# Product brief: VTOL flying wing survey drone

**Who and why**
- Survey firms, universities and small inspection teams buy it from our catalogue to map land and follow power lines.
- They have no runway, and they drive to the site alone.

**What it is**
- A battery-powered flying wing that takes off and lands vertically and cruises like an aeroplane.

**Targets**
- Take-off mass: 10 kg at most.
- Payload: 1.5 kg, camera included.
- Flight time: 2 h on one charge, with 2 minutes of hover.
- Cruise: 20 m/s or more, so that it holds a survey line in a 10 m/s wind. It draws 350 W from the battery.
- Strength: 4 g at full mass.
- Takes off and lands within a 5 m square, and stays upright if it touches down drifting at 0.5 m/s in any direction.

**Size and transport**
- Span: 2.4 m at most.
- Comes apart without tools. Each piece fits a car's load space of 1.3 x 1.0 m, 0.5 m high.

**Must fit**
- Our 44.4 V chargers.
- The mapping camera that most customers own: 520 g, body 100 x 72 x 44 mm, lens 68 mm across, four M3 fixings at 112 x 50 mm. It looks straight down.

**Environment**
- Outdoors, in full sun at up to 35 °C, with showers while it stands on the ground.
- Carried in vehicles on rough tracks.

**Volume and cost**
- 200 a year.
- Sells for about €9,000 without camera, so parts and work must stay under €4,000. We can't recover large tooling at this volume.

---

## What ten kilograms must hold

Two hours at 350 W take 700 Wh. Two minutes of hover at about 1.6 kW add 53 Wh. A twelve-cell pack of 18 Ah gives 44.4 x 18 = 799 Wh. In lithium-ion it weighs 3.1 kg. Lithium-polymer at some 190 Wh/kg would weigh 4.2 kg, which the mass limit can't spare.

Pack, camera and five motor drives come to 5.0 kg, so structure, electronics and wiring get the other half. A full 1.5 kg payload then leaves no room for this pack. I give the tray a second seat further forward for a 13 Ah pack, which keeps the balance.

## Rotors that lift, and one that pushes

A tail-sitter needs the fewest motors, but it hovers with its wing flat to the wind. At 10 m/s that is 61 Pa x 0.86 m² x 1.2 = 63 N, two thirds of its weight. Tilting front rotors would save the 0.40 kg pusher drive, but they put a servo and a pivot under each rotor's thrust, and one that jams halfway loses the aircraft. I take four fixed lift rotors and a pusher, and accept 0.98 kg of lift drives that idle in cruise.

Each lift rotor carries 98 / 4 = 24.5 N in hover and gives 55 N at most, 2.2 times as much. A 16 inch propeller needs about 0.55 N m in hover. The motor is rated for 0.75 and peaks at 1.35 N m, so it drives the propeller directly, on its own two ball bearings.

The booms are rolled 5° outward. Each newton of thrust then yaws the aircraft by sin 5° x 543 = 47 N mm, against 22 N mm from propeller torque alone, and costs 0.4% of the lift. The booms stand 428 mm from the centreline, where the rear lift discs clear the pusher's disc by about 20 mm.

Each boom is a 25 x 23 carbon tube. One rotor at 55 N bends it with 55 x 493 = 27 N m at the front saddle, about 70 MPa beside the dowel hole. With both rotors at full thrust, the 15 mm wide slot for the boom's plug sees about 110 MPa. Carbon bears that: even woven cloth stands about 570 MPa in compression, and about half of it beside a hole. The motor seats are milled aluminium halves that clamp the tube and house the speed controllers in the rotor's wash.

## A wing that fits the car

At the full 2.4 m span, each panel outboard of a 400 mm body would be 1.0 m long before its plug, too long for the car. At 2.15 m the panel takes 0.88 m. The wing area is about 0.86 m², so at 20 m/s it needs a lift coefficient of 98 / (245 x 0.86) = 0.47.

The centre of mass lies at y = 455 (from the nose aft) and the neutral point at 477. On a mean chord of 488 that is a margin of 4.5%. Two nubs under the wing seams let the user check the balance.

## Two tubes and four latches

Bolts at the seam would need tools. Each panel slides onto two carbon tubes, and two draw latches pull it home. At 4 g the lift outboard of the boom is 110 N, acting 500 mm from the seam: 55 N m. Even if the 20 x 18 main tube took all of it, its 270 mm³ would see 204 MPa, which a carbon tube bears.

The wing is swept, so this lift acts behind both tubes. It loads the 12 x 10 rear tube with 110 x (593 - 436) / 124 = 139 N, so one tube alone won't do. Even if all of that acted at the boom rib that holds the rear tube's outer end, 204 mm from the seam, its 88 mm³ would see 322 MPa, against the same 570 MPa.

In the wing, two 10 x 1 carbon caps lie on a plywood web. At the boom, with a lever of 299 mm along the swept spar, they take 110 x 299 / 45 = 731 N, or 73 MPa. Aluminium plates ring the sleeves at the seam ribs and at their outer ends.

## Skins that the price allows

Moulded carbon sandwich would be stiffer, but each set costs hours of hand lay-up. Moulded foam needs large tools. At 200 a year and €4,000, I vacuum-form ASA 0.6 mm thick over one-sided tools and rout the edges. The tools ask for shapes that lift straight off, so each surface splits into an upper and a lower skin.

Thin ASA buckles, so 34 foam webs in each wing leave flat panels at most 17 mm wide between them. They hold to about 3.6 x 2000 x (0.6 / 17)² = 9 MPa. With the skin at 50 °C, held-back expansion and 4 g add up to an estimated 5.7 MPa. That leaves 9 / 5.7 = 1.58, just over the factor of 1.5 usual in airframes. Panels 21 mm wide would save about 0.04 kg, but hold to only 3.6 x 2000 x (0.6 / 21)² = 6 MPa. Five webs stop up to 50 mm short of the root rib, to clear the plug and the keepers. Behind the last inner web up to 38 mm of skin runs free to the trailing edge, and holds to only 3.6 x 2000 x (0.6 / 38)² = 1.8 MPa. The elevons have no webs behind their spar, where up to 50 mm runs free. Between the boom ribs the skins run free beyond their foam liners, 44 mm wide. All four places need more foam before release, which isn't drawn yet, and the load test must watch the skins there.

Ribs, frames and the main decks are laser-cut birch plywood with tabs and slots, which locate each other and need no tooling. Winglets, servo covers and the skid are printed ASA. Saddles are milled and legs turned from aluminium.

## Elevons

Each elevon is 0.5 m long and hangs on three nylon hinges at the upper skin, so the linkage stays below. At 26 m/s and full travel I estimate 0.3 N m at the hinge. The servo gives 0.5 N m continuously on a 17 mm arm. Through a 25 mm horn this is at least 0.7 N m anywhere in the travel.

## Not falling on its nose

The legs screw to the boom clamps under the wing, which puts the front feet at y = 417, only 38 mm ahead of the centre of mass. On legs alone, a forward drift of 0.29 m/s would tip it. Feet 80 mm further forward would stand ahead of the wing's leading edge, which is at y = 353 there, and need clamps of their own. One printed skid under the belly, with its toe at y = 335 and 2 mm off the floor, moves the tipping line to 120 mm ahead. The centre of mass, about 162 mm up, must then rise 40 mm, which takes √(2 x 9.81 x 0.040) = 0.89 m/s.

The pusher's blades reach 70 mm below the feet. A sensor parks them level before landing.

## Current and cables

All motors at their peak, with 1 A for the electronics, draw 4 x 36 + 40 + 1 = 185 A. The pack gives 200 A for 30 s through an anti-spark plug that isolates everything. A board in the tail bay splits the supply. Blind-mating plugs close as the wing slides home and as the boom enters its saddles. Their sockets float 1 mm each way, so the tubes alone guide the wing.

## Building and servicing

The frames, tray and decks slot together, go into the lower shell, and the upper shell closes over them. Each wing is built on its boom ribs and spar before its skins close. Booms, motors and electronics follow, and propellers go on last. Two hatches open by hand to the battery and the electronics. Servos come out on their covers, and the lift controllers on their seat caps.

## Check against the brief

- **Take-off mass 10 kg:** to be tested with camera and large pack, which I estimate at 9.9 kg. Missed by 0.04 kg with full payload, which I estimate at 10.04 kg and which falls under the question below. Either could come out 0.1 kg heavier. Weigh the first aircraft before rating the full payload.
- **Payload 1.5 kg with 2 h:** missed together. The 13 Ah pack gives (577 - 53) / 350 = 1.5 h run flat, and 1.2 h with the reserve below. With the large pack it would weigh 10.9 kg, and with enough battery for 2 h and that reserve at least 11.5 kg, since the added weight draws power too, so I ask the buyer: which may give way, payload, time or the 10 kg?
- **2 h with the camera:** missed. It flies 2.1 h on paper, with the pack run flat and hardly any reserve, and that is still to be tested. An empty pack drops the aircraft, so the autopilot is set to have it down with the usual 20% left, after (0.8 x 799 - 53) / 350 = 1.7 h. The 2 h would take at least 0.6 kg more battery, which isn't drawn and falls under the same question.
- **Cruise speed and 350 W:** to be tested.
- **4 g:** tubes, caps and the hot skins between the webs hold on paper. Beside the root rib, between the boom ribs, along the inner trailing edge and in the elevons the skins aren't shown to hold and need the added foam, and all of them still need a load test.
- **5 m square:** met in size, 2.15 x 1.5 m over the propellers; landing accuracy is to be tested.
- **Drift 0.5 m/s:** met by calculation, 0.89 m/s straight forward and 0.87 m/s obliquely over the skid and a front foot, the worst direction.
- **Span:** met, 2.15 m.
- **Transport:** met. A wing with its boom takes 1.14 x 0.88 m, 0.39 m high, with the lift propellers turned crosswise. The body with its tubes takes 1.1 x 0.91 m, 0.25 m high with the pusher's blades level. Changing to the other pack's seat does need a hex key.
- **Camera and 44.4 V:** met. The plate's 103 x 75 mm opening takes the 100 x 72 mm body, its M3 holes lie at 112 x 50 mm, and the 68 mm lens looks down through a 130 x 80 mm window. Twelve cells give 12 x 3.7 = 44.4 V.
- **Sun, showers and rough tracks:** to be tested. Both hatches are sealed, but the cooling slit is open and relies on the belly drains.
- **200 a year, €4,000:** not costed; parts and hours of work must be priced before release. Formed skins, laser-cut plywood and bought tubes serve it.

design.py (build123d, millimetres) builds the pieces and their assembly, and ends with product, the parts list, where each made piece names the folder of its shop programs. Its other words: bodies: what moves as one, the first standing still; joins: how the copies of a body hold; joints: a tree, each at 0 in the pose drawn; stops: copies that meet at the end of a range; loops: pins that close a linkage; cables: drawn only; order: each copy with the way it comes from, and how far; show: about six seconds of the product at work; yearly: how many are made in a year; spec: the ratings, loads, sizes and flows of such a product; drives: what moves each axis; tools: tool points with their payload; balances: it walks, flies, swims or balances. Part 1 of 4:

FILE: design.py
import math
from functools import cache

from build123d import *


# x runs along the span to the left wing, y aft from the nose. Of two copies, 1 is the left and 2 the right.
SIDES = (1, -1)
UP, DOWN = 1, -1

WALL = 0.6
BOND = 0.12  # glue line between a skin and what lies on it
TOUCH = 0.03  # glue line where a square-cut edge meets a sloping face
SEAM = 0.06  # half the glue line between an upper and a lower skin
TAPE_LAP, TAPE_THICK = 12, 0.3  # glass tape inside the leading edge, on each skin
ROOT = 200  # wing seam
TIP = 1010  # winglet seam
TAIL = 930
GAP = 0.25  # from a seam to the skin's edge
CORNER = 1.7  # inside corners of routed openings

# Control cage of the inner surface. A row: x, y of leading and trailing edge, z of both, then the heights above
# and the depths below the chord at CHORD_STEPS. Underside
CHORD_STEPS = (0, 0, 0.08, 0.24, 0.44, 0.64, 0.84, 1, 1)
BODY_ROWS = (
    (0, 2, 985, 152, 145, (26, 72, 99, 94, 62, 40, 23), (9, 48, 66, 68, 50, 33, 28)),
    (18, 2, 980, 152, 145, (23, 70, 98, 93, 62, 39, 22), (9, 47, 66, 68, 50, 33, 25)),
    (33, 5, 915, 157, 145, (18, 63, 92, 92, 64, 39, 20), (9, 46, 67, 69, 53, 35, 20)),
    (57, 21, 848, 164, 144, (14, 54, 82, 87, 65, 41, 16), (9, 46, 66, 70, 56, 38, 14)),
    (87, 58, 784, 171, 143, (11, 48, 69, 78, 58, 39, 7), (8, 46, 59, 66, 52, 36, 7)),
    (121, 116, 733, 176, 142, (10, 41, 54, 64, 44, 32, 2), (7, 42, 44, 53, 39, 29, 2)),
    (155, 180, 704, 178, 141, (10, 31, 38, 42, 29, 18, 0.5), (7, 28, 28, 33, 24, 16, 0.5)),
    (181, 219, 697, 179, 141, (10, 26, 35, 31, 21, 12, 0.3), (6, 19, 25, 24, 18, 9, 0.3)),
    (ROOT, 231, 702, 179, 142, (10, 27, 32, 27, 17, 7, 0.3), (5, 18, 25, 23, 17, 8, 0.3)),
)
TIP_ROW = (TIP, 666, 913, 190, 179, (5, 13, 15, 12, 8, 3, 0.3), (3, 9, 12, 11, 8, 4, 0.3))
BODY_STATIONS = (0, 8, 16, 24, 32, 41, 51, 62, 74, 87, 101, 115, 129, 143, 157, 171, 185, ROOT - GAP)
SECTION_POINTS = 24

# Winglet sections: x, y of leading and trailing edge, z of both, bank, thickness as a share of the wing tip's
WINGLET_ROWS = (
    (TIP + GAP, 666, 913, 190, 179, 0, 1),
    (1024, 674, 917, 191, 181, 11, 0.96),
    (1037, 686, 921, 197, 188, 36, 0.88),
    (1047, 703, 926, 208, 201, 62, 0.78),
    (1053, 724, 933, 226, 222, 79, 0.68),
    (1057, 747, 943, 254, 252, 82, 0.6),
    (1061, 772, 954, 284, 283, 82, 0.53),
    (1065, 794, 965, 312, 312, 82, 0.46),
    (1068, 815, 974, 338, 338, 82, 0.39),
    (1071, 835, 981, 359, 359, 82, 0.31),
    (1073, 858, 985, 373, 372, 82, 0.22),
    (1074, 888, 987, 381, 378, 82, 0.13),
    (1074.3, 920, 988, 384, 381, 82, 0.05),
)
WINGLET_WALL, WINGLET_HOLLOW = 0.95, 180  # wall, and height of the hollow
TENON, TENON_WALL, TENON_PLAY, TENON_LINE = 13, 1.6, 0.2, 0.485

# Hatches
HATCH_FRONT, HATCH_BACK, HATCH_HALF, HATCH_CORNER = 122, 472, 103, 45
TAIL_HATCH_FRONT, TAIL_HATCH_BACK, TAIL_HATCH_HALVES, TAIL_HATCH_CORNERS = 632, 876, (93, 30), (22, 14)
HATCH_GAP = 0.5  # each side of the outline
HATCH_WALL = 0.8
HATCH_INSIDE = WALL - HATCH_WALL
# Each hatch lies on a foam seal in an unbroken gutter, which spills outside at its lowest corner
RIM_LAP, RIM_WALL, RIM_LEDGE = 7, (1.8, 0.3), -7  # outward from the outline: the lap's edge, top and foot of the gutter's wall, the floor's edge
RIM_DEEP, RIM_THICK, RIM_POINTS = 3.4, 0.8, 200
WELL, WELL_HALVES = 12, (16, 44)  # the gutter widens so far each way under the hinge; half its full and its blended length
SEAL, SEAL_AT, SEAL_PRESS = (4, 5), -4.5, 0.4  # free section and place; squeezed by a third, it is drawn only so far into the hatch
HATCH_OPEN = (165, 160)
STRINGER_X, STRINGER_YS, STRINGER_DEEP = 88, (205, 435), 10
BOWS = ((235, STRINGER_X - 1.6), (405, STRINGER_X - 1.6), (670, 70))  # y and half length
STRIKE, STRIKE_EDGE, STRIKE_RIB = (10, 11, 0.76), -10, (46, 8)  # the plate, its edge from the outline, length and depth of its rib
VENT_Y, VENT, VENT_PITCH = 882, (36, 6), 10
DRAIN_X, DRAIN_Y, DRAIN_D = 17, 365, 5  # where the belly is lowest, on each side of the skid
HINGE_LONG, HINGE_WIDE, HINGE_LEAF, HINGE_KNUCKLE, HINGE_PITCH, HINGE_REACH = 26, 21, 0.9, 3.5, 18, 6.5
CATCH_BACK, CATCH_TRAVEL = 32, 6  # from the hatch's rear edge to the knob
CATCH_BOLT, CATCH_DEEP, CATCH_BITE, CATCH_BEVEL, CATCH_HOUSING = 5, 7.58, 3, 50, (10, 30, 11)
SLIT_Y, SLIT_LONG, SLIT_WIDE = 100, 66, 3.6
ANTENNA_Y, ANTENNA_D, ANTENNA_HIGH, ANTENNA_SEAT = 545, 54, 9, 233
ANTENNA_BORE = 9
PITOT_Z, PITOT_D, PITOT_OUT = 159, 4, 89
SOCKET_Y, SOCKET_D, SOCKET_COLLAR, SOCKET_RIM, SOCKET_LONG, SOCKET_NOSE = 1, 7, 10, 2, 18, 5

# Wing joint
LATCH_YS, LATCH_X, LATCH_PITCH = (332, 586), 191, 9
LATCH_SCREWS, KEEPER_SCREWS = -14.5, 10.5  # middle of each pair, from the lever's pivot and from the hook
KEEPER_SET = 0.8  # each way in its slots
BAIL_PIVOT, BAIL_LONG, BAIL_WIRE = (-4, 3.6), 19, 1.5
BAIL_SPRING = 0.15  # the shut bail is sprung so far, and pulls with about 55 N
BRACKET_BOSS, BRACKET_ARM, BRACKET_DEEP, BRACKET_TAB = 14, 7, 20, (6.5, 14)  # the tab's edges lie so far under the skin
LUG_FRONT, LUG_PEAK, LUG_BACK, LUG_TOP, LUG_HOLES = 447, 470, 497, 205, ((472, 197), (487, 195))
# The neutral point lies at 477 and the mean chord is 488: the aircraft is balanced on two nubs under the wing seams, at a margin of 4.5%
BALANCE_Y, BALANCE_NUB = 455, 4
MAIN_TUBE = dict(y=436, z=174.5, d=20, bore=18, reach=457)
REAR_TUBE = dict(y=560, z=158, d=12, bore=10, reach=408)
SLEEVE_PLAY, SLEEVE_WALL = 0.2, 0.7
JOINT_PLATE_YS, DOUBLER, DOUBLER_RIM, CLINCH_HOLE = (417, 573), 1.21, 6, 4.2  # aluminium round the joiners' holes
PLUG_Y, PLUG_Z, PLUG_PITCH, WING_CONNECTOR, WING_FLANGE = 497, 158, 46, (32, 12), (58, 14, 1.6)
FLOAT, FLOAT_BUSH = 1, (4, 1.8, 8, 0.5)  # the socket's play each way; diameter and height of its bushes' neck and rim

# Frames and decks
PLY, THICK_PLY, PLAY = 3, 4, 0.2
TAB = 14
SIDE_RIB_X = ROOT - THICK_PLY / 2
BAY = ROOT - THICK_PLY - PLAY / 2  # half the room between the side ribs
NOSE_FRAME, CRADLE_FRAME, MAIN_FRAME, REAR_FRAME, TAIL_FRAME = 65, 275, 415, 575, 852
FRAME_TAB_Z = {CRADLE_FRAME: 179, MAIN_FRAME: 167, REAR_FRAME: 152}
FRAME_TAB, FRAME_THICK = 8, {CRADLE_FRAME: THICK_PLY, MAIN_FRAME: PLY, REAR_FRAME: PLY}
TRAY_Z, TRAY_HALF, TRAY_TABS, CRADLE_HALF, CRADLE_CORNER = 130, 86, (18, 50), 80, 5
LONGERON_X, LONGERON_FRONT, LONGERON_TOP, LONGERON_TAB = 24.5, 792, 152, 12
CAMERA_DECK_Z, CAMERA_DECK_HALF, CAMERA_DECK_TAB = 140, 88, 66
AVIONICS_DECK_Z, AVIONICS_DECK_TABS = 124, (34, 13)
CABLE_HOLE, BATTERY_WAY, WING_WAY = 18, (102, 146, 136), (134, 138)  # x, z in the main frame, z in the rear frame; x and z in the rear frame
# Two packs of one section keep the balance: 18 Ah with the camera, as drawn, and 13 Ah in the nose with the full payload, which is 0.04 kg over the take-off mass
# Each lies under two straps and between the two stops, which are screwed to its own tee nuts
PACK, PACK_SEATS = (150, 64), ((156, 176), (102, 127))  # width and height; front face and length of each
BATTERY, BATTERY_Y = (PACK[0], PACK_SEATS[0][1], PACK[1]), PACK_SEATS[0][0] + PACK_SEATS[0][1] / 2
BATTERY_STOP, STOP_PITCH, STOP_PLAY, TEE_NUT = (70, 10), 44, 0.5, (4.2, 10, 0.8)  # the nut's barrel, flange and sheet
STOP_YS = [front + long / 2 + k * ((long + BATTERY_STOP[1]) / 2 + STOP_PLAY) for front, long in PACK_SEATS for k in (-1, 1)]
STRAP_YS, STRAP_WIDE, STRAP_THICK = (140, 205, 300), 20, 1.5
QS8, XT90, XT60, SERVO_PLUG = (34, 16), (22, 11), (16, 8), (8, 4)  # housings of the AMASS plugs and of the servo's
QS8_PITCH, FLANGE = 48, 3
CAMERA_Y, CAMERA_BODY, CAMERA_EARS, DAMPER_AT, DAMPER_HIGH = 488, (100, 72, 44), (112, 50), (152, 70), 15
CAMERA_WINDOW = (130, 80)
BOARD, BOARD_CORNER, BOARD_Y, BOARD_HOLES, BOARD_THICK = (96, 76), 3, 688, (86, 66), 2
STANDOFFS = (8, 25)
BOARD_Z = AVIONICS_DECK_Z + PLY + STANDOFFS[0]
WING_OUTLET_Y, PUSHER_OUTLET_X, OUTLET_OFF = 8, -20, 6  # sockets: place on the board, and length past its edge
INLET_XS, INLET_Y, TERMINAL, TERMINAL_PINS = (14, 31), -30, (13, 9), (5, 2.54, 1.5)  # plus and minus: place, width and height; pins a side, their pitch and hole
XT90_PINS, XT60_PINS = (10.9, 24.6, 3.8), (7.2, 15.4, 2.7)  # AMASS board sockets: pitch of the pins, their distance from the mouth, hole
PILOT_PLUG_X, REGULATOR_PADS, REGULATOR_PADS_Y = -31, 8, 33
THIN_SHEET, SHEET, THICK_SHEET, LAMINATE = 2.28, 3.04, 4.76, 2

# The aircraft stands on its four legs; a skid under the belly, just clear of the floor, keeps it from nosing over the front feet at touch-down
SKID_Y, SKID_CLEAR = 335, 2  # middle and height of its toe
SKID_ROOT, SKID_ROOT_Y, SKID_ROOT_Z = (26, MAIN_FRAME - CRADLE_FRAME + 10, 9), (CRADLE_FRAME + MAIN_FRAME) / 2, 80  # width, length and corner: it ends under the cradle frame and the main frame
SKID_TOE, SKID_TOE_ROUND, SKID_WEAR = (11, 16, 5), 3, 6  # width, length and corner; its edge; height of the solid part
SKID_WALLS, SKID_PLATE, SKID_WINDOW, SKID_WEEP = (0.95, 1.8), 1.2, (17, 100, 5), 3  # its sides, and its ends, which are the struts
SKID_PEGS, SKID_PEG_HIGH = ((CRADLE_FRAME + 11, 12), (MAIN_FRAME - 10, 10)), 1.8  # y and diameter; they differ, so that it fits one way round only
SKID_POST, SKID_POST_SLOT = 16, (58, 28)  # the main frame's post over it, and the slot on each side

# Wing inside
ROOT_RIB, MID_RIB, OUTER_RIB, TIP_RIB = ROOT + THICK_PLY / 2, 620, 810, 994
MAIN_SPAR, REAR_SPAR, ELEVON_SPAR = 0.28, 0.815, 0.862  # shares of the chord
# The carbon caps run unbroken from root to tip, over the main joiner; at 4 g they bear 70 MPa at the boom
SPAR_CAP, CAP_BOND, SPAR_TAB = (860, 10, 1), 0.2, 10
CAP_ROOM = CAP_BOND + SPAR_CAP[2] + BOND
# Caps and spars hold back the skins' growth: at 50 C the skins bear 4.4 MPa, and 4 g adds 1.3
STIFFENER, STIFFENER_HOLES = 2, 30  # thickness, and pitch of the lightening holes
# The panels between these lines are at most 17 wide, and hold to 9 MPa
INNER_LINES = (0.049, 0.0935, 0.138, 0.1825, 0.227, *(0.332 + 0.0415 * k for k in range(15)))
OUTER_LINES = (0.065, 0.116, 0.167, 0.217, *(0.341 + 0.047 * k for k in range(10)))
SERVO_LANE, LANE_HOLES = sum(OUTER_LINES[8:10]) / 2, (9, 6)  # holes in the mid rib, which the servo's leads pass, and in the outer rib
LINER_XS, LINER_THICK, LINER_SHARES = (410.5, 449.5), 3, {UP: (0.31, 0.73), DOWN: (0.52, 0.73)}
LOOM_D, LOOM_RISE = 14, ((230, PLUG_Z), (390, 178))  # the loom's way along the line of the connector: x and z where it begins and ends to rise
RIB_NOSE, SEAM_RIB_NOSE = 12, 5

# Elevons
ELEVON_IN, ELEVON_OUT, ELEVON_END_GAP = 478, 984, 2.5
HINGE_LINE, ELEVON_UNDER = 0.83, 0.852  # shares of the chord: the hinge, and where the lower skin begins
HINGE_GAP, FLAP_KNUCKLE, FLAP_LEAF, FLAP_HINGE = 0.7, 2.6, 0.6, (15, 16)
FLAP_HINGE_XS, HINGE_BLOCK = (520, 715, 945), (9, 28)
ELEVON_UP, ELEVON_DOWN = 22, 28
DROOP = {1: 22, -1: 0}
HORN_ROOT, HORN_PIN, ARM, ARM_Z, ROD_D, ROD_LEG, ROD_BEND, ROD_OFF = (13, 27), (4, -25), 17, 9, 2, 9, 3, 4
HORN_RIB, HORN_KNEE = 48, (-12, -11)  # from the hinge: the end of the horn's root in the elevon, and where its front and rear edge begin to rake
SERVO, SERVO_AT, SERVO_AXIS, SERVO_EARS = (28.5, 13, 27), (702, 0.625), 7.25, 36
COVER, COVER_THICK, COVER_WINDOW, COVER_SCREWS = (58, 64), 1.6, (42, 48), (50, 56)

# Booms
BOOM_X, BOOM_Z, BOOM_D, BOOM_BORE, BOOM_ROLL = 428, 132, 25, 23, 5
ROTOR_YS = (-76, 1010)
SADDLE_YS = (417, 670)  # rear saddle and leg
SADDLE_HALF, SADDLE_LONG, SADDLE_TOPS, SADDLE_PINS, CLAMP_SCREW_X = 22, 11, (56, 32), ((38, 47), (25,)), 17.5
SADDLE_PIN, SADDLE_PIN_OUT, SADDLE_PIN_HOLE = (3, 8), 3.5, 3.2  # pressed into the saddle, bonded in the rib
BOOM_RIBS = (BOOM_X - SADDLE_HALF - THICK_PLY / 2, BOOM_X + SADDLE_HALF + THICK_PLY / 2)
SLIT, CAP_EAR, CAP_WAIST, CAP_BOSS = 0.4, 9.5, 11.5, 24
# A plug on the boom's back mates with a floating socket in the wing as the boom is lifted into its saddles, whose clamps keep it home
BOOM_ENTRY, ENTRY_SLOT, ENTRY_WINDOW = 521, (15, 56), (23, 65)  # in the boom and in the wing
BOOM_MOUTH_Z, HOLDER, HOLDER_FOOT, SHELF, SHELF_TAB = 24, (20, 62), 9, (24, 60, 40), 20  # heights from the boom's axis
SEAT_D, SEAT_HIGH, SEAT_NECK, SEAT_LONG, SEAT_DECK, SEAT_ROUND, SEAT_CORNER, SEAT_SLIT_FROM = 50, 15, 30, 72, 2, 8, 3.3, 28
SEAT_POCKET = ((23.5, 27, 4.5, 9), (22, 24, 5, 11.5), (18.5, 19, 5.5, SEAT_HIGH - SEAT_DECK))  # its steps follow the rounded back: radius, width in the neck, boss, depth
SEAT_EAR, SEAT_EAR_HIGH, SEAT_FRONT_SCREW, TUBE_END, SEAT_PIN = (19, 63), 6, -20, 36, 50
LEG_TOP, LEG_END, FOOT_D = 11, 6, 8.5
LEG_STUD, LEG_THREAD, TOMMY_D, TOMMY_AT = (5, 16), 10, 2.5, 24
SEAT_VENT, SEAT_VENTS = 5, (28, 12)
LEG_LONG = round((BOOM_Z - FOOT_D / 2) / math.cos(math.radians(BOOM_ROLL)) - CAP_BOSS, 1)

# Motors: diameter, base, stator diameter and height, magnet ring's top, cap's top, propeller seat, bearing (bore, outside, width)
LIFT_MOTOR = dict(d=50, base=5, stator=43, stack=12, ring=21, cap=27, seat=30, bearing=(5, 13, 4))
PUSHER_MOTOR = dict(d=42, base=5, stator=35, stack=36, ring=48, cap=56, seat=63, bearing=(6, 13, 5))
MOTOR_PCD = 25  # four M3 on a 25 circle, the usual face of outrunners
MOTOR_LEAD, GROMMET_BORE, LEAD_HOLE = 7, 5.5, (0, 14)  # the three leads pass the mounting face between two screws
PROP_SCREWS, PROP_HUB, PROP_PLATE_D = 12, 6, 20  # two M3 12 apart on a 4 pilot, the usual face of carbon propellers
PUSHER_Z, PUSHER_HUB, PUSHER_PLATE_D, PUSHER_PCD, PUSHER_ANGLE = 145, 14, 56, 48.5, 2
ROTOR_ANGLES = {(1, 0): -4, (-1, 0): -7, (1, 1): 20, (-1, 1): 15}  # by side and front or rear
# Blades: radius, chord, leading edge ahead of the blade's axis, angle, thickness
LIFT_BLADE = ((6, 17, 8.5, 0, 5.6), (18, 17, 8.5, 2, 5), (32, 22, 9, 14, 4.6), (50, 36, 12, 20, 4), (70, 41, 13, 17, 3.6), (100, 36, 12, 12.5, 3), (140, 27, 9.5, 9, 2.3), (175, 19, 7, 7, 1.7), (195, 14, 5, 6.5, 1.3), (203, 6, 1, 6, 0.8))
PUSHER_BLADE = ((8, 17, 8.5, 40, 10), (24, 20, 10, 44, 8), (45, 32, 15, 42, 6), (70, 37, 17, 32, 4.6), (100, 35, 16, 24, 3.8), (140, 28, 13, 17.5, 2.9), (180, 19, 9, 14, 2), (205, 13, 6, 12, 1.4), (215, 5, 2, 11.5, 0.8))


# ---------------------------------------------------------------- the surface


def blend(values, t):
    """A clamped cubic B-spline over these control values, at t from 0 to 1."""
    spans = len(values) - 3
    knot = lambda k: min(max(k - 3, 0), spans) / spans
    first = min(max(int(t * spans), 0), spans - 1)
    d = list(values[first:first + 4])
    for level in (1, 2, 3):
        for j in range(3, level - 1, -1):
            a, b = knot(first + j), knot(first + j + 4 - level)
            d[j] = d[j - 1] + (d[j] - d[j - 1]) * (t - a) / (b - a)
    return d[3]


def solve(rising, goal, low=0.0, high=1.0):
    """Where a rising function reaches its goal."""
    for _ in range(14):
        middle = (low + high) / 2
        low, high = (middle, high) if rising(middle) < goal else (low, middle)
    a, b = rising(low), rising(high)
    return low + (high - low) * min(max((goal - a) / (b - a), 0), 1)


@cache
def station(x):
    """The row of the cage at x, as one flat list without x: blended in the body, straight in the wing."""
    rows = [(*r[:5], *r[5], *r[6]) for r in (*BODY_ROWS, TIP_ROW)]
    if abs(x) >= ROOT:
        return [a + (b - a) * (abs(x) - ROOT) / (TIP - ROOT) for a, b in zip(*rows[-2:])][1:]
    columns = list(zip(*[(-r[0], *r[1:]) for r in rows[-2:0:-1]], *rows[:-1]))
    t = solve(lambda t: blend(columns[0], t), abs(x))
    return [blend(column, t) for column in columns[1:]]


def chord_y(x, share):
    front, back = station(x)[:2]
    return front + (back - front) * share


def along(share):
    """The section's parameter at a share of the chord."""
    return solve(lambda v: blend(CHORD_STEPS, v), share)


def rise(x, v, side):
    return blend((0, *(station(x)[4:11] if side == UP else station(x)[11:]), 0), v) + SEAM


def inner(x, v, side):
    share, row = blend(CHORD_STEPS, v), station(x)
    return Vector(x, chord_y(x, share), row[2] + (row[3] - row[2]) * share + side * rise(x, v, side))


def normal(x, v, side):
    spanwise = inner(x + 0.05, v, side) - inner(x - 0.05, v, side)
    return spanwise.cross(inner(x, v + 1e-4, side) - inner(x, v - 1e-4, side)).normalized() * side


def skin(x, v, side, out=0.0):
    """A point of the upper or lower skin, so far outside its inner surface."""
    return inner(x, v, side) + normal(x, v, side) * out


@cache
def over(x, y, side, out):
    """Station and parameter of the skin's point that lies over or under x, y."""
    at_x, at_y = x, y
    for _ in range(4):
        front, back = station(at_x)[:2]
        found = at_x, along((at_y - front) / (back - front))
        point = skin(*found, side, out)
        at_x, at_y = at_x + x - point.X, at_y + y - point.Y
    return found


def height(x, y, side, out=WALL):
    return skin(*over(x, y, side, out), side, out).Z


def tangent(x, y, side, way=(1, 0)):
    """The plane that touches the outside of the skin at x, y; its x axis runs along way in plan."""
    n = normal(*over(x, y, side, WALL), side)
    return Plane((x, y, height(x, y, side)), x_dir=(*way, -(n.X * way[0] + n.Y * way[1]) / n.Z), z_dir=n)


def resting(plane, long, wide, side, out, pick, clear):
    """The plane moved along its normal until a plate of that size just clears the skin: from outside with max, from inside with min."""
    spots = [plane.from_local_coords((i * long / 2, j * wide / 2)) for i in (-1, 0, 1) for j in (-1, 0, 1)]
    return plane.offset(pick((height(p.X, p.Y, side, out) - p.Z) * plane.z_dir.Z for p in spots) + clear)


def on_skin(plane, long, wide, side=UP):
    return resting(plane, long, wide, side, WALL, max, 0.01)


def under_skin(plane, long, wide, side=UP, inside=0.0):
    return resting(plane, long, wide, side, inside, min, -0.08)


def curve(points):
    return Edge.make_spline(points, parameters=list(range(len(points))))


def outer(x, v, side, flat=True):
    """A point of the skin's outside, which runs out into a lip at both edges; flat keeps it in the plane of x."""
    point, n = inner(x, v, side), normal(x, v, side)
    lift = rise(x, v, side) - SEAM + WALL * abs(n.Z)
    moved = point + n * WALL + Vector(0, 0, side * (math.hypot(lift, WALL * (1 - abs(n.Z))) - lift))
    if v in (0, 1):
        moved += Vector(0, 0, inner(moved.X, v, side).Z - point.Z)
    return moved + (inner(x + 0.05, v, side) - inner(x - 0.05, v, side)) * (10 * (x - moved.X) * flat)


def section(x, side, flat):
    """Across one skin at x: both surfaces, and at each end the routed edge and the land that is bonded to the other skin."""
    steps = [k / SECTION_POINTS for k in range(SECTION_POINTS + 1)]
    inside, outside = [inner(x, v, side) for v in steps], [outer(x, v, side, flat) for v in steps]
    front, back = (outside[k] - Vector(0, 0, side * WALL) for k in (0, -1))
    lines = [(outside[-1], back), (back, inside[-1]), (inside[0], front), (front, outside[0])]
    a, b, c, d = (Edge.make_line(*ends) for ends in lines)
    return Wire([curve(outside), a, b, curve(inside[::-1]), c, d])


def mirrored_stations(xs):
    return [*(-x for x in xs[:0:-1]), *xs]


@cache
def body_skin(side):
    xs = mirrored_stations(BODY_STATIONS)
    return Solid.make_loft([section(x, side, x in (xs[0], xs[-1])) for x in xs]).split(Plane.XZ.offset(GAP - TAIL), Keep.TOP)


@cache
def wing_skin(side):
    return Solid.make_loft([section(x, side, True) for x in (ROOT + GAP, TIP - GAP)], ruled=True)


def patch(front, back, halves, out, count=14, side=UP):
    """Rows of points across the body's top or belly, so far outside its inner surface; halves are the half widths at front, middle and back."""
    rows = []
    for t in (k / count for k in range(count + 1)):
        y, half = front + (back - front) * t, halves[0] * (1 - t) * (1 - 2 * t) + halves[1] * 4 * t * (1 - t) + halves[2] * t * (2 * t - 1)
        rows.append([Vector(x, y, height(abs(x), y, side, out)) for x in (half * (2 * k / SECTION_POINTS - 1) for k in range(SECTION_POINTS + 1))])
    return rows


def panel(field, low, high, side=UP):
    """A patch of the body's top or belly between two offsets."""
    rows = zip(patch(*field, high, side=side), patch(*field, low, side=side))
    return Solid.make_loft([Wire([curve(top), Edge.make_line(top[-1], bottom[-1]), curve(bottom[::-1]), Edge.make_line(bottom[0], top[0])]) for top, bottom in rows])


def sided(plane, side, flip="y"):
    """The place of a left-hand fitting on either side; flip names the piece's axis that it is symmetric in, or mirrored in."""
    origin, x, z = (Vector(v.X * side, v.Y, v.Z) for v in (plane.origin, plane.x_dir, plane.z_dir))
    return Plane(origin, x_dir=x * (side if flip == "x" else 1), z_dir=z * (side if flip == "z" else 1)).location


def other_hand(part):
    with BuildPart() as mirrored:
        add(part.mirror(Plane.YZ))
    return mirrored.part


# ---------------------------------------------------------------- places

BOOM = Plane(Pos(BOOM_X, 0, BOOM_Z) * Rot(0, BOOM_ROLL, 0))
HOLDER_TOP, SHELF_Z = BOOM_MOUTH_Z - THICK_PLY, BOOM_MOUTH_Z + THICK_PLY  # the connector's flanges bear as far apart as at the wing seam
PUSHER = Plane((0, TAIL + SHEET, PUSHER_Z), x_dir=(1, 0, 0), z_dir=(0, 1, 0))
STAND, HANG = ((Align.CENTER, Align.CENTER, end) for end in (Align.MIN, Align.MAX))
HATCHES = ((HATCH_FRONT, HATCH_BACK), (TAIL_HATCH_FRONT, TAIL_HATCH_BACK))


def grid(long, wide):
    return [(i * long / 2, j * wide / 2) for i in (-1, 1) for j in (-1, 1)]


def circle_of(d, count=4, start=45):
    return [(d / 2 * math.cos(math.radians(start + 360 * k / count)), d / 2 * math.sin(math.radians(start + 360 * k / count))) for k in range(count)]


def moved(plane, x=0.0, y=0.0, z=0.0, turn=(0, 0, 0)):
    return Plane(plane.location * Pos(x, y, z) * Rot(*turn))


def rib_plane(x):
    return Plane((x, 0, 0), x_dir=(0, 1, 0), z_dir=(1, 0, 0))


def frame_plane(y):
    return Plane((0, y, 0), x_dir=(1, 0, 0), z_dir=(0, -1, 0))


def spar_plane(share):
    """Upright along a line of equal chord share, from the wing seam."""
    way = Vector(TIP - ROOT, chord_y(TIP, share) - chord_y(ROOT, share)).normalized()
    return Plane((ROOT, chord_y(ROOT, share), 0), x_dir=way, z_dir=(way.Y, -way.X, 0))


def spar_run(share, x):
    return (x - ROOT) / spar_plane(share).x_dir.X


def middle(x, y):
    return (height(x, y, UP, 0) + height(x, y, DOWN, 0)) / 2


def hinge_point(x):
    a, b = (skin(at, along(HINGE_LINE), UP, -BOND - FLAP_KNUCKLE / 2) for at in (ELEVON_IN, ELEVON_OUT))
    return a + (b - a) * ((x - a.X) / (b.X - a.X))


HINGE_WAY = (hinge_point(TIP) - hinge_point(ROOT)).normalized()


@cache
def cover_plane():
    x, share = SERVO_AT
    return on_skin(tangent(x, chord_y(x, share), DOWN, (HINGE_WAY.X, HINGE_WAY.Y)), *COVER, DOWN)


@cache
def servo_plane():
    """On the output axis, under the ears: z along the elevon's hinge, x aft."""
    cover = cover_plane()
    return Plane(cover.from_local_coords((6, -6.5, -SERVO[1] / 2 - 0.8)), x_dir=HINGE_WAY.cross(cover.z_dir), z_dir=HINGE_WAY)


@cache
def linkage_plane():
    """On the elevon's hinge, in the plane of servo arm and horn: x aft, y up."""
    start = hinge_point(ROOT)
    origin = start + HINGE_WAY * ((servo_plane().origin - start).dot(HINGE_WAY) + ARM_Z)
    return Plane(origin, x_dir=Vector(0, 0, 1).cross(HINGE_WAY), z_dir=HINGE_WAY)


def polar(radius, degrees):
    return Vector(radius * math.cos(math.radians(degrees)), radius * math.sin(math.radians(degrees)))


@cache
def linkage(droop):
    """The servo arm's angle and both pushrod pins in the linkage plane, with the elevon so far down."""
    axis = linkage_plane().to_local_coords(servo_plane().origin)
    axis = Vector(axis.X, axis.Y)
    horn = Vector(*HORN_PIN).rotate(Axis.Z, -droop)
    rod = round((Vector(*HORN_PIN) - axis - polar(ARM, -90)).length)
    angle = solve(lambda a: -(horn - axis - polar(ARM, a)).length, -rod, -160, -20)
    return angle, axis + polar(ARM, angle), horn


def drooped(plane, side):
    """A plane of the left elevon, turned as this side's elevon is parked."""
    hinge = linkage_plane().location
    return Plane(hinge * Rot(0, 0, -DROOP[side]) * hinge.inverse() * plane.location)


def flap_hinge_plane(x):
    n = normal(x, along(HINGE_LINE), UP)
    return Plane(hinge_point(x), x_dir=n.cross(HINGE_WAY), z_dir=HINGE_WAY)


@cache
def latch_section(y):
    """Square to the skin through the middle of a latch, its keeper and their brackets: x along the span, y out of the skin at the seam."""
    n = normal(*over(ROOT, y, UP, WALL), UP)
    return Plane((0, y, height(ROOT, y, UP)), x_dir=(1, 0, 0), z_dir=(0, -n.Z, n.Y))


def latch_level(y, x, out=WALL):
    """Where that section meets the skin at x."""
    above = lambda point: point.Z - height(x, point.Y, UP, out)
    return x, solve(lambda level: above(latch_section(y).from_local_coords((x, level))), 0, -10, 10)


def latch_seat(y, x, long, wide):
    cut = latch_section(y)
    a, b = (cut.from_local_coords(latch_level(y, x + k * long / 2)) for k in (-1, 1))
    return on_skin(Plane((a + b) / 2, x_dir=b - a, z_dir=cut.z_dir.cross(b - a)), long, wide).offset(BOND)


@cache
def latch_planes(y):
    """Latch, bail and keeper across the left seam; the keeper stands where it springs the bail."""
    latch, keeper = moved(latch_seat(y, LATCH_X - 11, 28, 8), 11), latch_seat(y, ROOT + 14, 20, 10)
    seen = keeper.to_local_coords(latch.from_local_coords((BAIL_PIVOT[0], 0, BAIL_PIVOT[1])))
    reach = math.sqrt(BAIL_LONG**2 - (seen.Z - BAIL_PIVOT[1]) ** 2)
    keeper = moved(keeper, seen.X + reach - BAIL_WIRE / 2 + BAIL_SPRING)
    slope = latch.to_local_coords(keeper.from_local_coords((BAIL_WIRE / 2, 0, BAIL_PIVOT[1]))).Z - BAIL_PIVOT[1]
    return latch, moved(latch, BAIL_PIVOT[0], 0, BAIL_PIVOT[1], (0, -math.degrees(math.asin(slope / BAIL_LONG)), 0)), keeper


def latch_pairs(y):
    latch, _, keeper = latch_planes(y)
    return moved(latch, LATCH_SCREWS), moved(keeper, KEEPER_SCREWS)


@cache
def hinge_plane(hatch):
    return on_skin(tangent(0, HATCHES[hatch][0], UP), HINGE_LONG, HINGE_WIDE)


@cache
def catch_plane(hatch):
    """Under the hatch at the knob, with y aft."""
    return moved(under_skin(tangent(0, HATCHES[hatch][1] - CATCH_BACK + 5, UP), *CATCH_HOUSING[:2], UP, HATCH_INSIDE), 0, -5)


@cache
def strike_plane(hatch):
    """Under the gutter's floor, where the bolt catches."""
    catch = catch_plane(hatch)
    return resting(moved(catch, 0, CATCH_BACK + STRIKE_EDGE + STRIKE[1] / 2), *STRIKE[:2], UP, -BOND - RIM_DEEP - RIM_THICK, min, -0.05)


def seat_plane(end):
    """On the left boom under a motor; y points toward the wing."""
    return moved(BOOM, 0, ROTOR_YS[end], 0, (0, 0, 180 * end))


def bracket_slots(which, sides):
    """Where the brackets of the latches (0) or of the keepers (1) rise through a skin."""
    with BuildSketch() as slots:
        with Locations(*[(side * at.X, at.Y) for side in sides for at in (latch_pairs(y)[which].origin for y in LATCH_YS)]):
            RectangleRounded(BRACKET_BOSS + 2.6, THICK_SHEET + 0.8, CORNER)
    return slots.sketch


# Screw holes of the skins: a plane on each, and its diameter
def hinge_holes(hatch, leaf):
    return [(moved(hinge_plane(hatch), k * HINGE_PITCH / 2, leaf * HINGE_REACH), 2.9) for k in (-1, 1)]


def upper_shell_holes():
    pitot = Plane((0, 1, PITOT_Z), z_dir=(0, -1, 0))
    return [*hinge_holes(0, -1), *hinge_holes(1, -1), (pitot, SOCKET_D + 0.1)]


def cover_holes(side=1):
    return [(Plane(sided(moved(cover_plane(), *at), side)), 2.9) for at in grid(*COVER_SCREWS)]


# ---------------------------------------------------------------- shells and skins


def drills(holes):
    return [Solid.make_cylinder(d / 2, 12, moved(plane, z=-8, turn=(0, 0, 30))) for plane, d in holes]


def hatch_outline(hatch, grow):
    with BuildSketch() as outline:
        if hatch == 0:
            with BuildLine():
                half, centre = HATCH_HALF + grow, HATCH_FRONT + HATCH_HALF
                FilletPolyline((half, centre), (half, HATCH_BACK + grow), (-half, HATCH_BACK + grow), (-half, centre), radius=HATCH_CORNER + grow)
                ThreePointArc((-half, centre), (0, HATCH_FRONT - grow), (half, centre))
            make_face()
        else:
            wide, narrow = TAIL_HATCH_HALVES
            Polygon((-wide, TAIL_HATCH_FRONT), (wide, TAIL_HATCH_FRONT), (narrow, TAIL_HATCH_BACK), (-narrow, TAIL_HATCH_BACK), align=None)
            front, back = outline.vertices().group_by(Axis.Y)
            fillet(front, TAIL_HATCH_CORNERS[0])
            fillet(outline.vertices().filter_by_position(Axis.Y, TAIL_HATCH_BACK - 1, TAIL), TAIL_HATCH_CORNERS[1])
            offset(amount=grow)
    return outline.sketch


@cache
def make_upper_shell():
    with BuildPart() as shell:
        add(body_skin(UP))
        with BuildSketch():
            add(hatch_outline(0, HATCH_GAP))
            add(hatch_outline(1, HATCH_GAP))
            with Locations((0, SLIT_Y)):
                SlotOverall(SLIT_LONG, SLIT_WIDE)  # cooling air in
            with Locations((0, ANTENNA_Y)):
                Circle(ANTENNA_BORE / 2)
            with Locations(*[(side * ROOT, (LUG_FRONT + LUG_BACK) / 2) for side in SIDES]):
                RectangleRounded(2 * THICK_PLY + 0.8, LUG_BACK - LUG_FRONT + 3, CORNER)
            add(bracket_slots(0, SIDES))
        extrude(amount=400, mode=Mode.SUBTRACT)
        add(drills(upper_shell_holes()), mode=Mode.SUBTRACT)
    return shell.part


@cache
def make_lower_shell():
    with BuildPart() as shell:
        add(body_skin(DOWN))
        with BuildSketch():
            with Locations((0, CAMERA_Y)):
                RectangleRounded(*CAMERA_WINDOW, 8)
            with Locations((0, VENT_Y)), GridLocations(VENT_PITCH, 0, 3, 1):
                SlotOverall(*VENT, rotation=90)  # cooling air out, behind the pusher's controller
            with Locations(*[(side * DRAIN_X, DRAIN_Y) for side in SIDES]):
                Circle(DRAIN_D / 2)
            for y, d in SKID_PEGS:
                with Locations((0, y)):
                    Circle(d / 2 + PLAY)
            with Locations(*[(side * ROOT, BALANCE_Y) for side in SIDES]):
                RectangleRounded(2 * THICK_PLY + 0.8, 2 * BALANCE_NUB + 3, CORNER)
        extrude(amount=400, mode=Mode.SUBTRACT)
    return shell.part


def hatch_cover(hatch):
    with BuildPart() as cover:
        add(panel(hatch_field(hatch, 10), HATCH_INSIDE, WALL))
        with BuildSketch():
            add(hatch_outline(hatch, -HATCH_GAP))
            with Locations((0, catch_plane(hatch).origin.Y - CATCH_TRAVEL / 2)):
                SlotOverall(CATCH_TRAVEL + 4.4, 4, rotation=90, mode=Mode.SUBTRACT)
        extrude(amount=400, mode=Mode.INTERSECT)
        add(drills(hinge_holes(hatch, 1)), mode=Mode.SUBTRACT)
    return cover.part


def hatch_field(hatch, beyond):
    front, back = HATCHES[hatch]
    return front - beyond, back + beyond, ((64, 130, 114), (107, 71, 35))[hatch]


@cache
def rim_plan(hatch):
    """Points round a hatch's outline, each with its outward direction and with how far the gutter widens there."""
    outline, spots = hatch_outline(hatch, 0).wire(), []
    for k in range(RIM_POINTS):
        point, way = outline.position_at(k / RIM_POINTS), outline.tangent_at(k / RIM_POINTS)
        t = min(max((WELL_HALVES[1] - abs(point.X)) / (WELL_HALVES[1] - WELL_HALVES[0]), 0), 1) * (point.Y < HATCHES[hatch][0] + WELL_HALVES[1])
        spots.append((point, Vector(way.Y, -way.X), WELL * t * t * (3 - 2 * t)))
    return spots


def rail(hatch, out, deep):
    """Round a hatch, so far outward from its outline and so deep under the shell's glue line."""
    plan = [point + way * out - Vector(0, math.copysign(well, out)) for point, way, well in rim_plan(hatch)]
    return [Vector(p.X, p.Y, height(abs(p.X), p.Y, UP, -BOND - deep)) for p in plan]


def closed_curve(points):
    return Edge.make_spline(points, periodic=True, parameters=list(range(len(points) + 1)))


def ring(rails):
    """The solid whose section has a corner on each of these closed rails."""
    curves = [closed_curve(points) for points in rails]
    return Solid(Shell([Face.make_surface_from_curves(a, b) for a, b in zip(curves, (*curves[1:], curves[0]))])).fix()


RIM_TOP = ((RIM_LAP, 0), (RIM_WALL[0], 0), (RIM_WALL[1], RIM_DEEP), (RIM_LEDGE, RIM_DEEP))


def gutter_underside(corners):
    """Across the gutter, from its inner to its outer edge: the sheet lies round the wall's foot and bridges its top, and both edges are routed upright."""
    edge, top, foot, ledge = corners
    below = lambda a, b: (b - a).cross((b - a).cross(Vector(0, 0, 1))).normalized()
    lap, wall, floor = below(edge, top), below(top, foot), below(foot, ledge)
    upright = lambda point, face: point + Vector(0, 0, RIM_THICK / face.Z)
    nook = top + (lap + wall) * (RIM_THICK / (1 + lap.dot(wall)))
    return upright(ledge, floor), *(foot + face * RIM_THICK for face in (floor, wall)), *(nook + (end - top).normalized() * RIM_THICK for end in (foot, edge)), upright(edge, lap)


def hatch_rim(hatch):
    """The gutter."""
    top = [rail(hatch, *corner) for corner in RIM_TOP]
    with BuildPart() as rim:
        add(ring([*top, *map(list, zip(*map(gutter_underside, zip(*top))))]))
    return rim.part


def hatch_seal(hatch):
    """Stuck to the gutter's floor."""
    outside, inside, top, floor = SEAL_AT + SEAL[0] / 2, SEAL_AT - SEAL[0] / 2, -BOND - HATCH_INSIDE - SEAL_PRESS, RIM_DEEP
    with BuildPart() as seal:
        add(ring([rail(hatch, *corner) for corner in ((outside, top), (inside, top), (inside, floor), (outside, floor))]))
    return seal.part


def make_main_hatch():
    return hatch_cover(0)


def make_tail_hatch():
    return hatch_cover(1)


def make_main_hatch_rim():
    return hatch_rim(0)


def make_tail_hatch_rim():
    return hatch_rim(1)


def make_main_hatch_seal():
    return hatch_seal(0)


def make_tail_hatch_seal():
    return hatch_seal(1)


def hatch_beam(start, end, level, taper=0.5):
    """A strip on edge under a hatch, whose height is level(run); it tapers at both ends to that share of its depth."""
    top = [(run, level(run)) for run in (start + (end - start) * k / 16 for k in range(17))]
    bottom = [(run, z - STRINGER_DEEP * (taper if run in (start, end) else 1)) for run, z in top[::2]]
    with BuildPart() as beam:
        with BuildSketch():
            with BuildLine():
                Spline(*top)
                Polyline(top[-1], bottom[-1], bottom[-2])
                Spline(*bottom[-2:0:-1])
                Polyline(bottom[1], bottom[0], top[0])
            make_face()
        extrude(amount=PLY / 2, both=True)
    return beam.part


def make_hatch_stringer():
    """Stiffens a long edge of the main hatch."""
    return hatch_beam(*STRINGER_YS, lambda y: height(STRINGER_X + PLY / 2, y, UP, HATCH_INSIDE - BOND))


def hatch_bow(y, half):
    """Keeps a hatch's crown, so that its sides press the seal."""
    return hatch_beam(-half, half, lambda x: min(height(abs(x), y + k * PLY / 2, UP, HATCH_INSIDE - BOND) for k in (-1, 1)), 0.8)


def make_front_hatch_bow():
    return hatch_bow(*BOWS[0])


def make_rear_hatch_bow():
    return hatch_bow(*BOWS[1])


def make_tail_hatch_bow():
    return hatch_bow(*BOWS[2])


def make_strike_plate():
    """The bolt's bevel rides over its front edge, clear of gutter and seal."""
    with BuildPart() as plate:
        with BuildSketch():
            RectangleRounded(*STRIKE[:2], 2)
        extrude(amount=-STRIKE[2])
    return plate.part


def strike_rib(hatch):
    """Reaches under the strike plate, and takes the bolt's pull aft into the shell."""
    (long, deep), edge = STRIKE_RIB, HATCHES[hatch][1]
    under = lambda out, down: tuple(strike_plane(hatch).from_local_coords((0, out - STRIKE_EDGE - STRIKE[1] / 2, -STRIKE[2] - TOUCH - down)))[1:]
    top = [(y, height(PLY / 2, y, UP, -BOND)) for y in (edge + RIM_LAP + 1, edge + (RIM_LAP + long) / 2, edge + long)]
    nose = STRIKE_EDGE + CATCH_BITE + 1
    with BuildPart() as rib:
        with BuildSketch():
            with BuildLine():
                Spline(*top)
                Polyline(top[-1], (top[-1][0], top[-1][1] - deep / 2), under(RIM_LAP + 5, deep), under(nose, deep / 2), under(nose, 0), under(RIM_LAP + 1, 0), top[0])
            make_face()
        extrude(amount=PLY / 2, both=True)
    return rib.part


def make_main_strike_rib():
    return strike_rib(0)


def make_tail_strike_rib():
    return strike_rib(1)


def elevon_plan(inset, front):
    """The elevon's field in plan, behind the line front(x)."""
    x0, x1 = ELEVON_IN + inset, ELEVON_OUT - inset
    with BuildSketch() as plan:
        Polygon((x0, front(x0)), (x1, front(x1)), (x1, TIP), (x0, TIP), align=None)
        fillet(plan.vertices().sort_by(Axis.Y)[:2], CORNER)
    return plan.sketch


def elevon_notch():
    return elevon_plan(0, lambda x: hinge_point(x).Y - HINGE_GAP)


@cache
def make_left_upper_skin():
    with BuildPart() as skin_:
        add(wing_skin(UP))
        with BuildSketch():
            add([elevon_notch(), bracket_slots(1, (1,))])
        extrude(amount=400, mode=Mode.SUBTRACT)
    return skin_.part


@cache
def make_left_lower_skin():
    cover = cover_plane()
    with BuildPart() as skin_:
        add(wing_skin(DOWN))
        with BuildSketch():  # openings
            add(elevon_notch())
            with Locations(*[(BOOM_X, y) for y in SADDLE_YS]):
                RectangleRounded(2 * SADDLE_HALF + 1.6, SADDLE_LONG + 1.6, CORNER)
            with Locations((BOOM.from_local_coords((0, 0, HOLDER_TOP)).X, BOOM_ENTRY)):
                RectangleRounded(*ENTRY_WINDOW, 4)
            with Locations((cover.origin.X, cover.origin.Y)):
                RectangleRounded(*COVER_WINDOW, 4, rotation=math.degrees(math.atan2(HINGE_WAY.Y, HINGE_WAY.X)))
        extrude(amount=400, mode=Mode.SUBTRACT)
        add(drills(cover_holes()), mode=Mode.SUBTRACT)
    return skin_.part


@cache
def make_left_elevon_top():
    with BuildPart() as top:
        add(wing_skin(UP))
        extrude(elevon_plan(ELEVON_END_GAP, lambda x: hinge_point(x).Y + HINGE_GAP), amount=400, mode=Mode.INTERSECT)
    return top.part

@cache
def make_left_elevon_bottom():
    link = linkage_plane()
    slot = link.from_local_coords((sum(HORN_ROOT) / 2, -9))
    with BuildPart() as bottom:
        add(wing_skin(DOWN))
        with BuildSketch():
            add(elevon_plan(ELEVON_END_GAP, lambda x: chord_y(x, ELEVON_UNDER)))
            with Locations((slot.X, slot.Y)):  # for the horn
                SlotOverall(HORN_ROOT[1] - HORN_ROOT[0] + 2.6, LAMINATE + 0.2, rotation=math.degrees(math.atan2(link.x_dir.Y, link.x_dir.X)), mode=Mode.SUBTRACT)
        extrude(amount=400, mode=Mode.INTERSECT)
    return bottom.part


def make_right_upper_skin():
    return other_hand(make_left_upper_skin())


def make_right_lower_skin():
    return other_hand(make_left_lower_skin())


def make_right_elevon_top():
    return other_hand(make_left_elevon_top())


def make_right_elevon_bottom():
    return other_hand(make_left_elevon_bottom())


def tape_section(x):
    """Across the tape that laps both skins inside the leading edge."""
    def inside(v, side, deep):
        n = normal(x, v, side)
        return inner(x, v, side) - Vector(0, n.Y, n.Z) * (deep / (1 - n.X**2))

    laps = {side: solve(lambda v: (inner(x, v, side) - inner(x, 0, side)).length, TAPE_LAP, 0, 0.4) for side in (UP, DOWN)}
    steps = [*((laps[UP] * k / 6, UP) for k in range(6, 0, -1)), *((laps[DOWN] * k / 6, DOWN) for k in range(7))]
    front, back = ([inside(v, side, deep) for v, side in steps] for deep in (BOND, BOND + TAPE_THICK))
    return Wire([Edge.make_spline(front), Edge.make_line(front[-1], back[-1]), Edge.make_spline(back[::-1]), Edge.make_line(back[0], front[0])])


def make_nose_tape():
    with BuildPart() as tape:
        add(Solid.make_loft([tape_section(x) for x in mirrored_stations((*BODY_STATIONS[:-1], ROOT - THICK_PLY - 1))]))
        with Locations((0, 0, PITOT_Z - SOCKET_D / 2 - 0.5)):
            Box(SOCKET_D + 1, 4 * TAPE_LAP, TAPE_LAP, align=STAND, mode=Mode.SUBTRACT)  # for the pitot socket
    return tape.part


@cache
def make_left_wing_tape():
    with BuildPart() as tape:
        add(Solid.make_loft([tape_section(ROOT + THICK_PLY + 1 + (TIP_RIB - ROOT - THICK_PLY - 1) * k / 6) for k in range(7)]))
    return tape.part


def make_right_wing_tape():
    return other_hand(make_left_wing_tape())


@cache
def liner(side):
    """Lines a skin between the boom ribs."""
    first, last = LINER_SHARES[side]
    ys = [chord_y(BOOM_X, first + (last - first) * k / 6) for k in range(7)]
    sections = []
    for x in (LINER_XS[0], sum(LINER_XS) / 2, LINER_XS[1]):
        face, back = ([Vector(x, y, height(x, y, side, -deep)) for y in ys] for deep in (BOND, BOND + LINER_THICK))
        sections.append(Wire([curve(face), Edge.make_line(face[-1], back[-1]), curve(back[::-1]), Edge.make_line(back[0], face[0])]))
    with BuildPart() as strip:
        add(Solid.make_loft(sections))
    return strip.part


def make_left_upper_liner():
    return liner(UP)


def make_left_lower_liner():
    return liner(DOWN)


def make_right_upper_liner():
    return other_hand(liner(UP))


def make_right_lower_liner():
    return other_hand(liner(DOWN))


WINGLET = Plane((TIP, TIP_ROW[1], TIP_ROW[3]), x_dir=(1, 0, 0), z_dir=(0, 0, 1))


def winglet_section(row, inset=0.0, shares=(0, 1), shift=(0, 0, 0), gable=0.0):
    """The tip's aerofoil, banked and thinned; with an inset, the part of it between two shares of the chord. A hollow ends in a gable, which prints without support."""
    x, front, back, z0, z1, bank, thin = row
    up = Vector(-math.sin(math.radians(bank)), 0, math.cos(math.radians(bank)))
    nose, tail = Vector(x, front - WALL, z0) + Vector(shift), Vector(x, back + WALL, z1) + Vector(shift)
    first, last = (along(share) if inset else share for share in shares)
    faces = []
    for side in (UP, DOWN):
        steps = [first + (last - first) * k / 18 for k in range(19)]
        half = lambda v: rise(TIP, v, side) * thin + WALL * min(1, 0.5 + 6 * v) - inset
        faces.append([WINGLET.to_local_coords(nose + (tail - nose) * blend(CHORD_STEPS, v) + up * (side * half(v))) for v in steps])
    top, bottom = faces
    end = [top[-1], *[(top[-1] + bottom[-1]) / 2 + (tail - nose) * gable] * bool(gable), bottom[-1]]
    return Wire([curve(top), *(Edge.make_line(a, b) for a, b in zip(end, end[1:])), curve(bottom[::-1]), Edge.make_line(bottom[0], top[0])])


TENON_WAY = spar_plane(TENON_LINE).x_dir


@cache
def make_left_winglet():
    root, back = WINGLET_ROWS[0], -TENON_WAY * (TENON / TENON_WAY.X)
    inset = WALL + TENON_PLAY
    with BuildPart() as winglet:
        add(Solid.make_loft([winglet_section(row) for row in WINGLET_ROWS]))
        add(Solid.make_loft([winglet_section(root, inset + lead_in, (0.045, 0.76), back * far) for lead_in, far in ((0.7, 1), (0, 0.75), (0, -0.05))], ruled=True))
        hollow = Solid.make_loft([winglet_section(row, WINGLET_WALL + 0.3 * (row is root), (0.03, 0.8), (3, 2, 0) if row is root else (0, 0, 0), 0.1) for row in WINGLET_ROWS[:-1]])
        add(hollow.split(Plane.XY.offset(WINGLET_HOLLOW), Keep.BOTTOM), mode=Mode.SUBTRACT)
        add(Solid.make_loft([winglet_section(root, inset + TENON_WALL, (0.06, 0.64), back * far, 0.1) for far in (1.1, -0.35)], ruled=True), mode=Mode.SUBTRACT)
    return winglet.part


def make_right_winglet():
    return other_hand(make_left_winglet())


def make_antenna_base():
    with BuildPart() as base:
        with BuildSketch(Plane((0, ANTENNA_Y, ANTENNA_SEAT))):
            Circle(ANTENNA_D / 2 - 1)
        extrude(amount=-16, taper=12)
        with Locations((0, ANTENNA_Y, ANTENNA_SEAT)):
            Cylinder(ANTENNA_D / 2 - 1.3, 40, mode=Mode.INTERSECT)  # takes off the sharp rim
        with BuildSketch(Plane((0, ANTENNA_Y, ANTENNA_SEAT - 2))):
            Circle(ANTENNA_D / 2 - 7)  # hollow
        extrude(amount=-16, mode=Mode.SUBTRACT)
        with Locations((0, ANTENNA_Y, ANTENNA_SEAT)):
            Hole(ANTENNA_BORE / 2)
        add(panel((ANTENNA_Y - 32, ANTENNA_Y + 32, (32, 32, 32)), -16, WALL + BOND), mode=Mode.SUBTRACT)
    return base.part


def skid_section(z, side_wall=0.0, end_wall=0.0):
    """The skid's outline at a height, inside walls so thick; the end walls slope, and take more of the length."""
    high = SKID_ROOT_Z - SKID_CLEAR
    share = (z - SKID_CLEAR) / high
    wide, long, corner, y = (a + (b - a) * share for a, b in zip((*SKID_TOE, SKID_Y), (*SKID_ROOT, SKID_ROOT_Y)))
    front, back = (end_wall * math.hypot(1, ((SKID_ROOT[1] - SKID_TOE[1]) / 2 + k * (SKID_ROOT_Y - SKID_Y)) / high) for k in (-1, 1))
    with BuildSketch(Plane((0, y + (front - back) / 2, z))) as outline:
        RectangleRounded(wide - 2 * side_wall, long - front - back, corner - side_wall)
    return outline.sketch


def make_belly_skid():
    """A hollow fin, bonded under the belly."""
    field, top = (CRADLE_FRAME - 15, MAIN_FRAME + 15, (SKID_ROOT[0],) * 3), WALL + BOND
    with BuildPart() as room:
        loft([skid_section(z, *SKID_WALLS) for z in (SKID_CLEAR + SKID_WEAR, SKID_ROOT_Z)])
        extrude(skid_section(SKID_ROOT_Z, *SKID_WALLS), amount=10)
        add(panel(field, -16, top + SKID_PLATE, DOWN), mode=Mode.SUBTRACT)
    with BuildPart() as skid:
        loft([skid_section(z) for z in (SKID_CLEAR, SKID_ROOT_Z)])
        fillet(skid.edges().group_by(Axis.Z)[0], SKID_TOE_ROUND)
        extrude(skid_section(SKID_ROOT_Z), amount=10)
        add([panel(field, -16, top, DOWN), room.part], mode=Mode.SUBTRACT)
        with BuildSketch(Plane((0, SKID_ROOT_Y, SKID_ROOT_Z))):
            RectangleRounded(*SKID_WINDOW)
        extrude(amount=10, mode=Mode.SUBTRACT)
        with Locations(rib_plane(0) * Pos(SKID_Y, SKID_CLEAR + SKID_WEAR + SKID_WEEP / 3)):
            Hole(SKID_WEEP / 2)  # vents and drains the hollow
        for y, d in SKID_PEGS:
            with Locations((0, y, height(0, y, DOWN, top + SKID_PLATE / 2))):
                Cylinder(d / 2, SKID_PLATE / 2 + SKID_PEG_HIGH, align=STAND)
            chamfer(skid.edges(Select.LAST).sort_by(Axis.Z)[-1], 0.8)
    return skid.part


# ---------------------------------------------------------------- ribs, spars, frames and decks


@cache
def web(origin, way, start, end, thick, count=22, room=BOND):
    """The outline of an upright plate that fills the room between the skins; its x runs from origin along way in plan, its y is z."""
    runs = [start + (end - start) * (0.3 * k / count + 0.35 * (1 - math.cos(math.pi * k / count))) for k in range(count + 1)]
    faces = lambda u: [(origin[0] + way[0] * u - way[1] * k * thick / 2, origin[1] + way[1] * u + way[0] * k * thick / 2) for k in (-1, 1)]
    top, bottom = ([(u, side * min(side * height(*at, side, -room) for at in faces(u))) for u in runs] for side in (UP, DOWN))
    with BuildSketch() as outline:
        with BuildLine():
            Spline(*top)
            Line(top[-1], bottom[-1])
            Spline(*bottom[::-1])
            Line(bottom[0], top[0])
        make_face()
    return outline.sketch


def rib_web(x, thick, end, nose=RIB_NOSE):
    return web((x, 0), (0, 1), chord_y(x + thick / 2, 0) + nose, end, thick)


def skew(share, thick):
    """How far a spanwise plate's end stands off the rib that it meets."""
    return thick / 2 * spar_plane(share).x_dir.Y + PLAY / 2


def spar_web(share, x0, x1, thick, room=BOND):
    plane, off = spar_plane(share), skew(share, thick)
    return web((ROOT, plane.origin.Y), (plane.x_dir.X, plane.x_dir.Y), spar_run(share, x0 + off), spar_run(share, x1 - off), thick, 8, room)


def spar_spot(share, x, up=0.0):
    return spar_run(share, x), middle(x, chord_y(x, share)) + up


def frame_web(y, half, thick=PLY):
    return web((0, y), (1, 0), -half, half, thick, 40)


def drained_web(y, half, thick=PLY):
    """A frame's outline, with a notch that lets water run to the drain."""
    with BuildSketch() as outline:
        add(frame_web(y, half, thick))
        with Locations((0, height(0, y, DOWN, 0))):
            Circle(DRAIN_D / 2 + 0.5, mode=Mode.SUBTRACT)
    return outline.sketch


def crossing(share, own, other):
    """Width of a halving slot in a plate of thickness own, where a rib and the spar cross."""
    way = spar_plane(share).x_dir
    return (other + own * way.Y) / way.X + PLAY


def sleeve_d(tube):
    return tube["d"] + SLEEVE_PLAY + 2 * SLEEVE_WALL


def window(x, front, back, margin=6.5):
    """A lightening slot of a rib, along its middle line."""
    ends = [(y, middle(x, y)) for y in (front, back)]
    wide = min(height(x, y, UP, 0) - height(x, y, DOWN, 0) for y in (front, back)) - 2 * margin
    with BuildSketch() as slot:
        SlotCenterPoint(Vector(ends[0]) / 2 + Vector(ends[1]) / 2, ends[1], wide)
    return slot.sketch


def halving(x, share, other):
    """The slot in a rib's lower half for a spanwise plate of thickness other."""
    y = chord_y(x, share)
    with BuildSketch() as slot:
        with Locations((y, middle(x, y) - 25 + PLAY / 2)):
            Rectangle(crossing(share, PLY, other), 50)
    return slot.sketch


def rib_slots(share, thick):
    """The slots in a spanwise plate's upper half for the mid and the outer rib."""
    with BuildSketch() as slots:
        with Locations(*[spar_spot(share, x, 25) for x in (MID_RIB, OUTER_RIB)]):
            Rectangle(crossing(share, thick, PLY), 50)
    return slots.sketch


def cap_notches(x, thick):
    y, half = chord_y(x, MAIN_SPAR), crossing(MAIN_SPAR, thick, SPAR_CAP[1]) / 2
    with BuildSketch() as notches:
        for side in (UP, DOWN):
            back = cap_plane(side).offset(-SPAR_CAP[2] - TOUCH)
            level = lambda *at: back.origin.Z - (Vector(*at, back.origin.Z) - back.origin).dot(back.z_dir) / back.z_dir.Z
            floor = [(at, side * min(side * level(x + k * thick / 2, at) for k in (-1, 1))) for at in (y - half, y + half)]
            Polygon(*[*floor, *((at, z + side * 5) for at, z in floor[::-1])][::side], align=None)
    return notches.sketch


def spar_slot(x, tabs):
    """A rib's slot for the tabs of the spar's webs, one above the other."""
    y = chord_y(x, MAIN_SPAR)
    with BuildSketch() as slot:
        with Locations((y, middle(x, y))):
            Rectangle(crossing(MAIN_SPAR, THICK_PLY, PLY), tabs * (SPAR_TAB + PLAY / 2) + PLAY / 2)
    return slot.sketch


def spar_tab(x, way, level):
    """A web's tab in the rib at x: way is 1 if it points outboard, level 1 if it is the upper of two."""
    tip = spar_run(MAIN_SPAR, x + way * (THICK_PLY / 2 - skew(MAIN_SPAR, PLY)))
    with BuildSketch() as tab:
        with Locations((tip - way * THICK_PLY, spar_spot(MAIN_SPAR, x, level * (SPAR_TAB + PLAY / 2) / 2)[1])):
            Rectangle(2 * THICK_PLY, SPAR_TAB)
    return tab.sketch


def passage(share, thick, y, z, d):
    """The long hole that lets a spanwise tube or loom of diameter d through a swept plate."""
    plane = spar_plane(share)
    run, shift = (y - plane.origin.Y) / plane.x_dir.Y, thick * plane.x_dir.X / plane.x_dir.Y
    with BuildSketch() as hole:
        with Locations((run, z)):
            Rectangle(shift, d)
            with GridLocations(shift, 0, 2, 1):
                Ellipse(d / 2 / plane.x_dir.Y, d / 2)
    return hole.sketch


def sleeve_passage(share, thick, tube):
    return passage(share, thick, tube["y"], tube["z"], sleeve_d(tube) + PLAY)
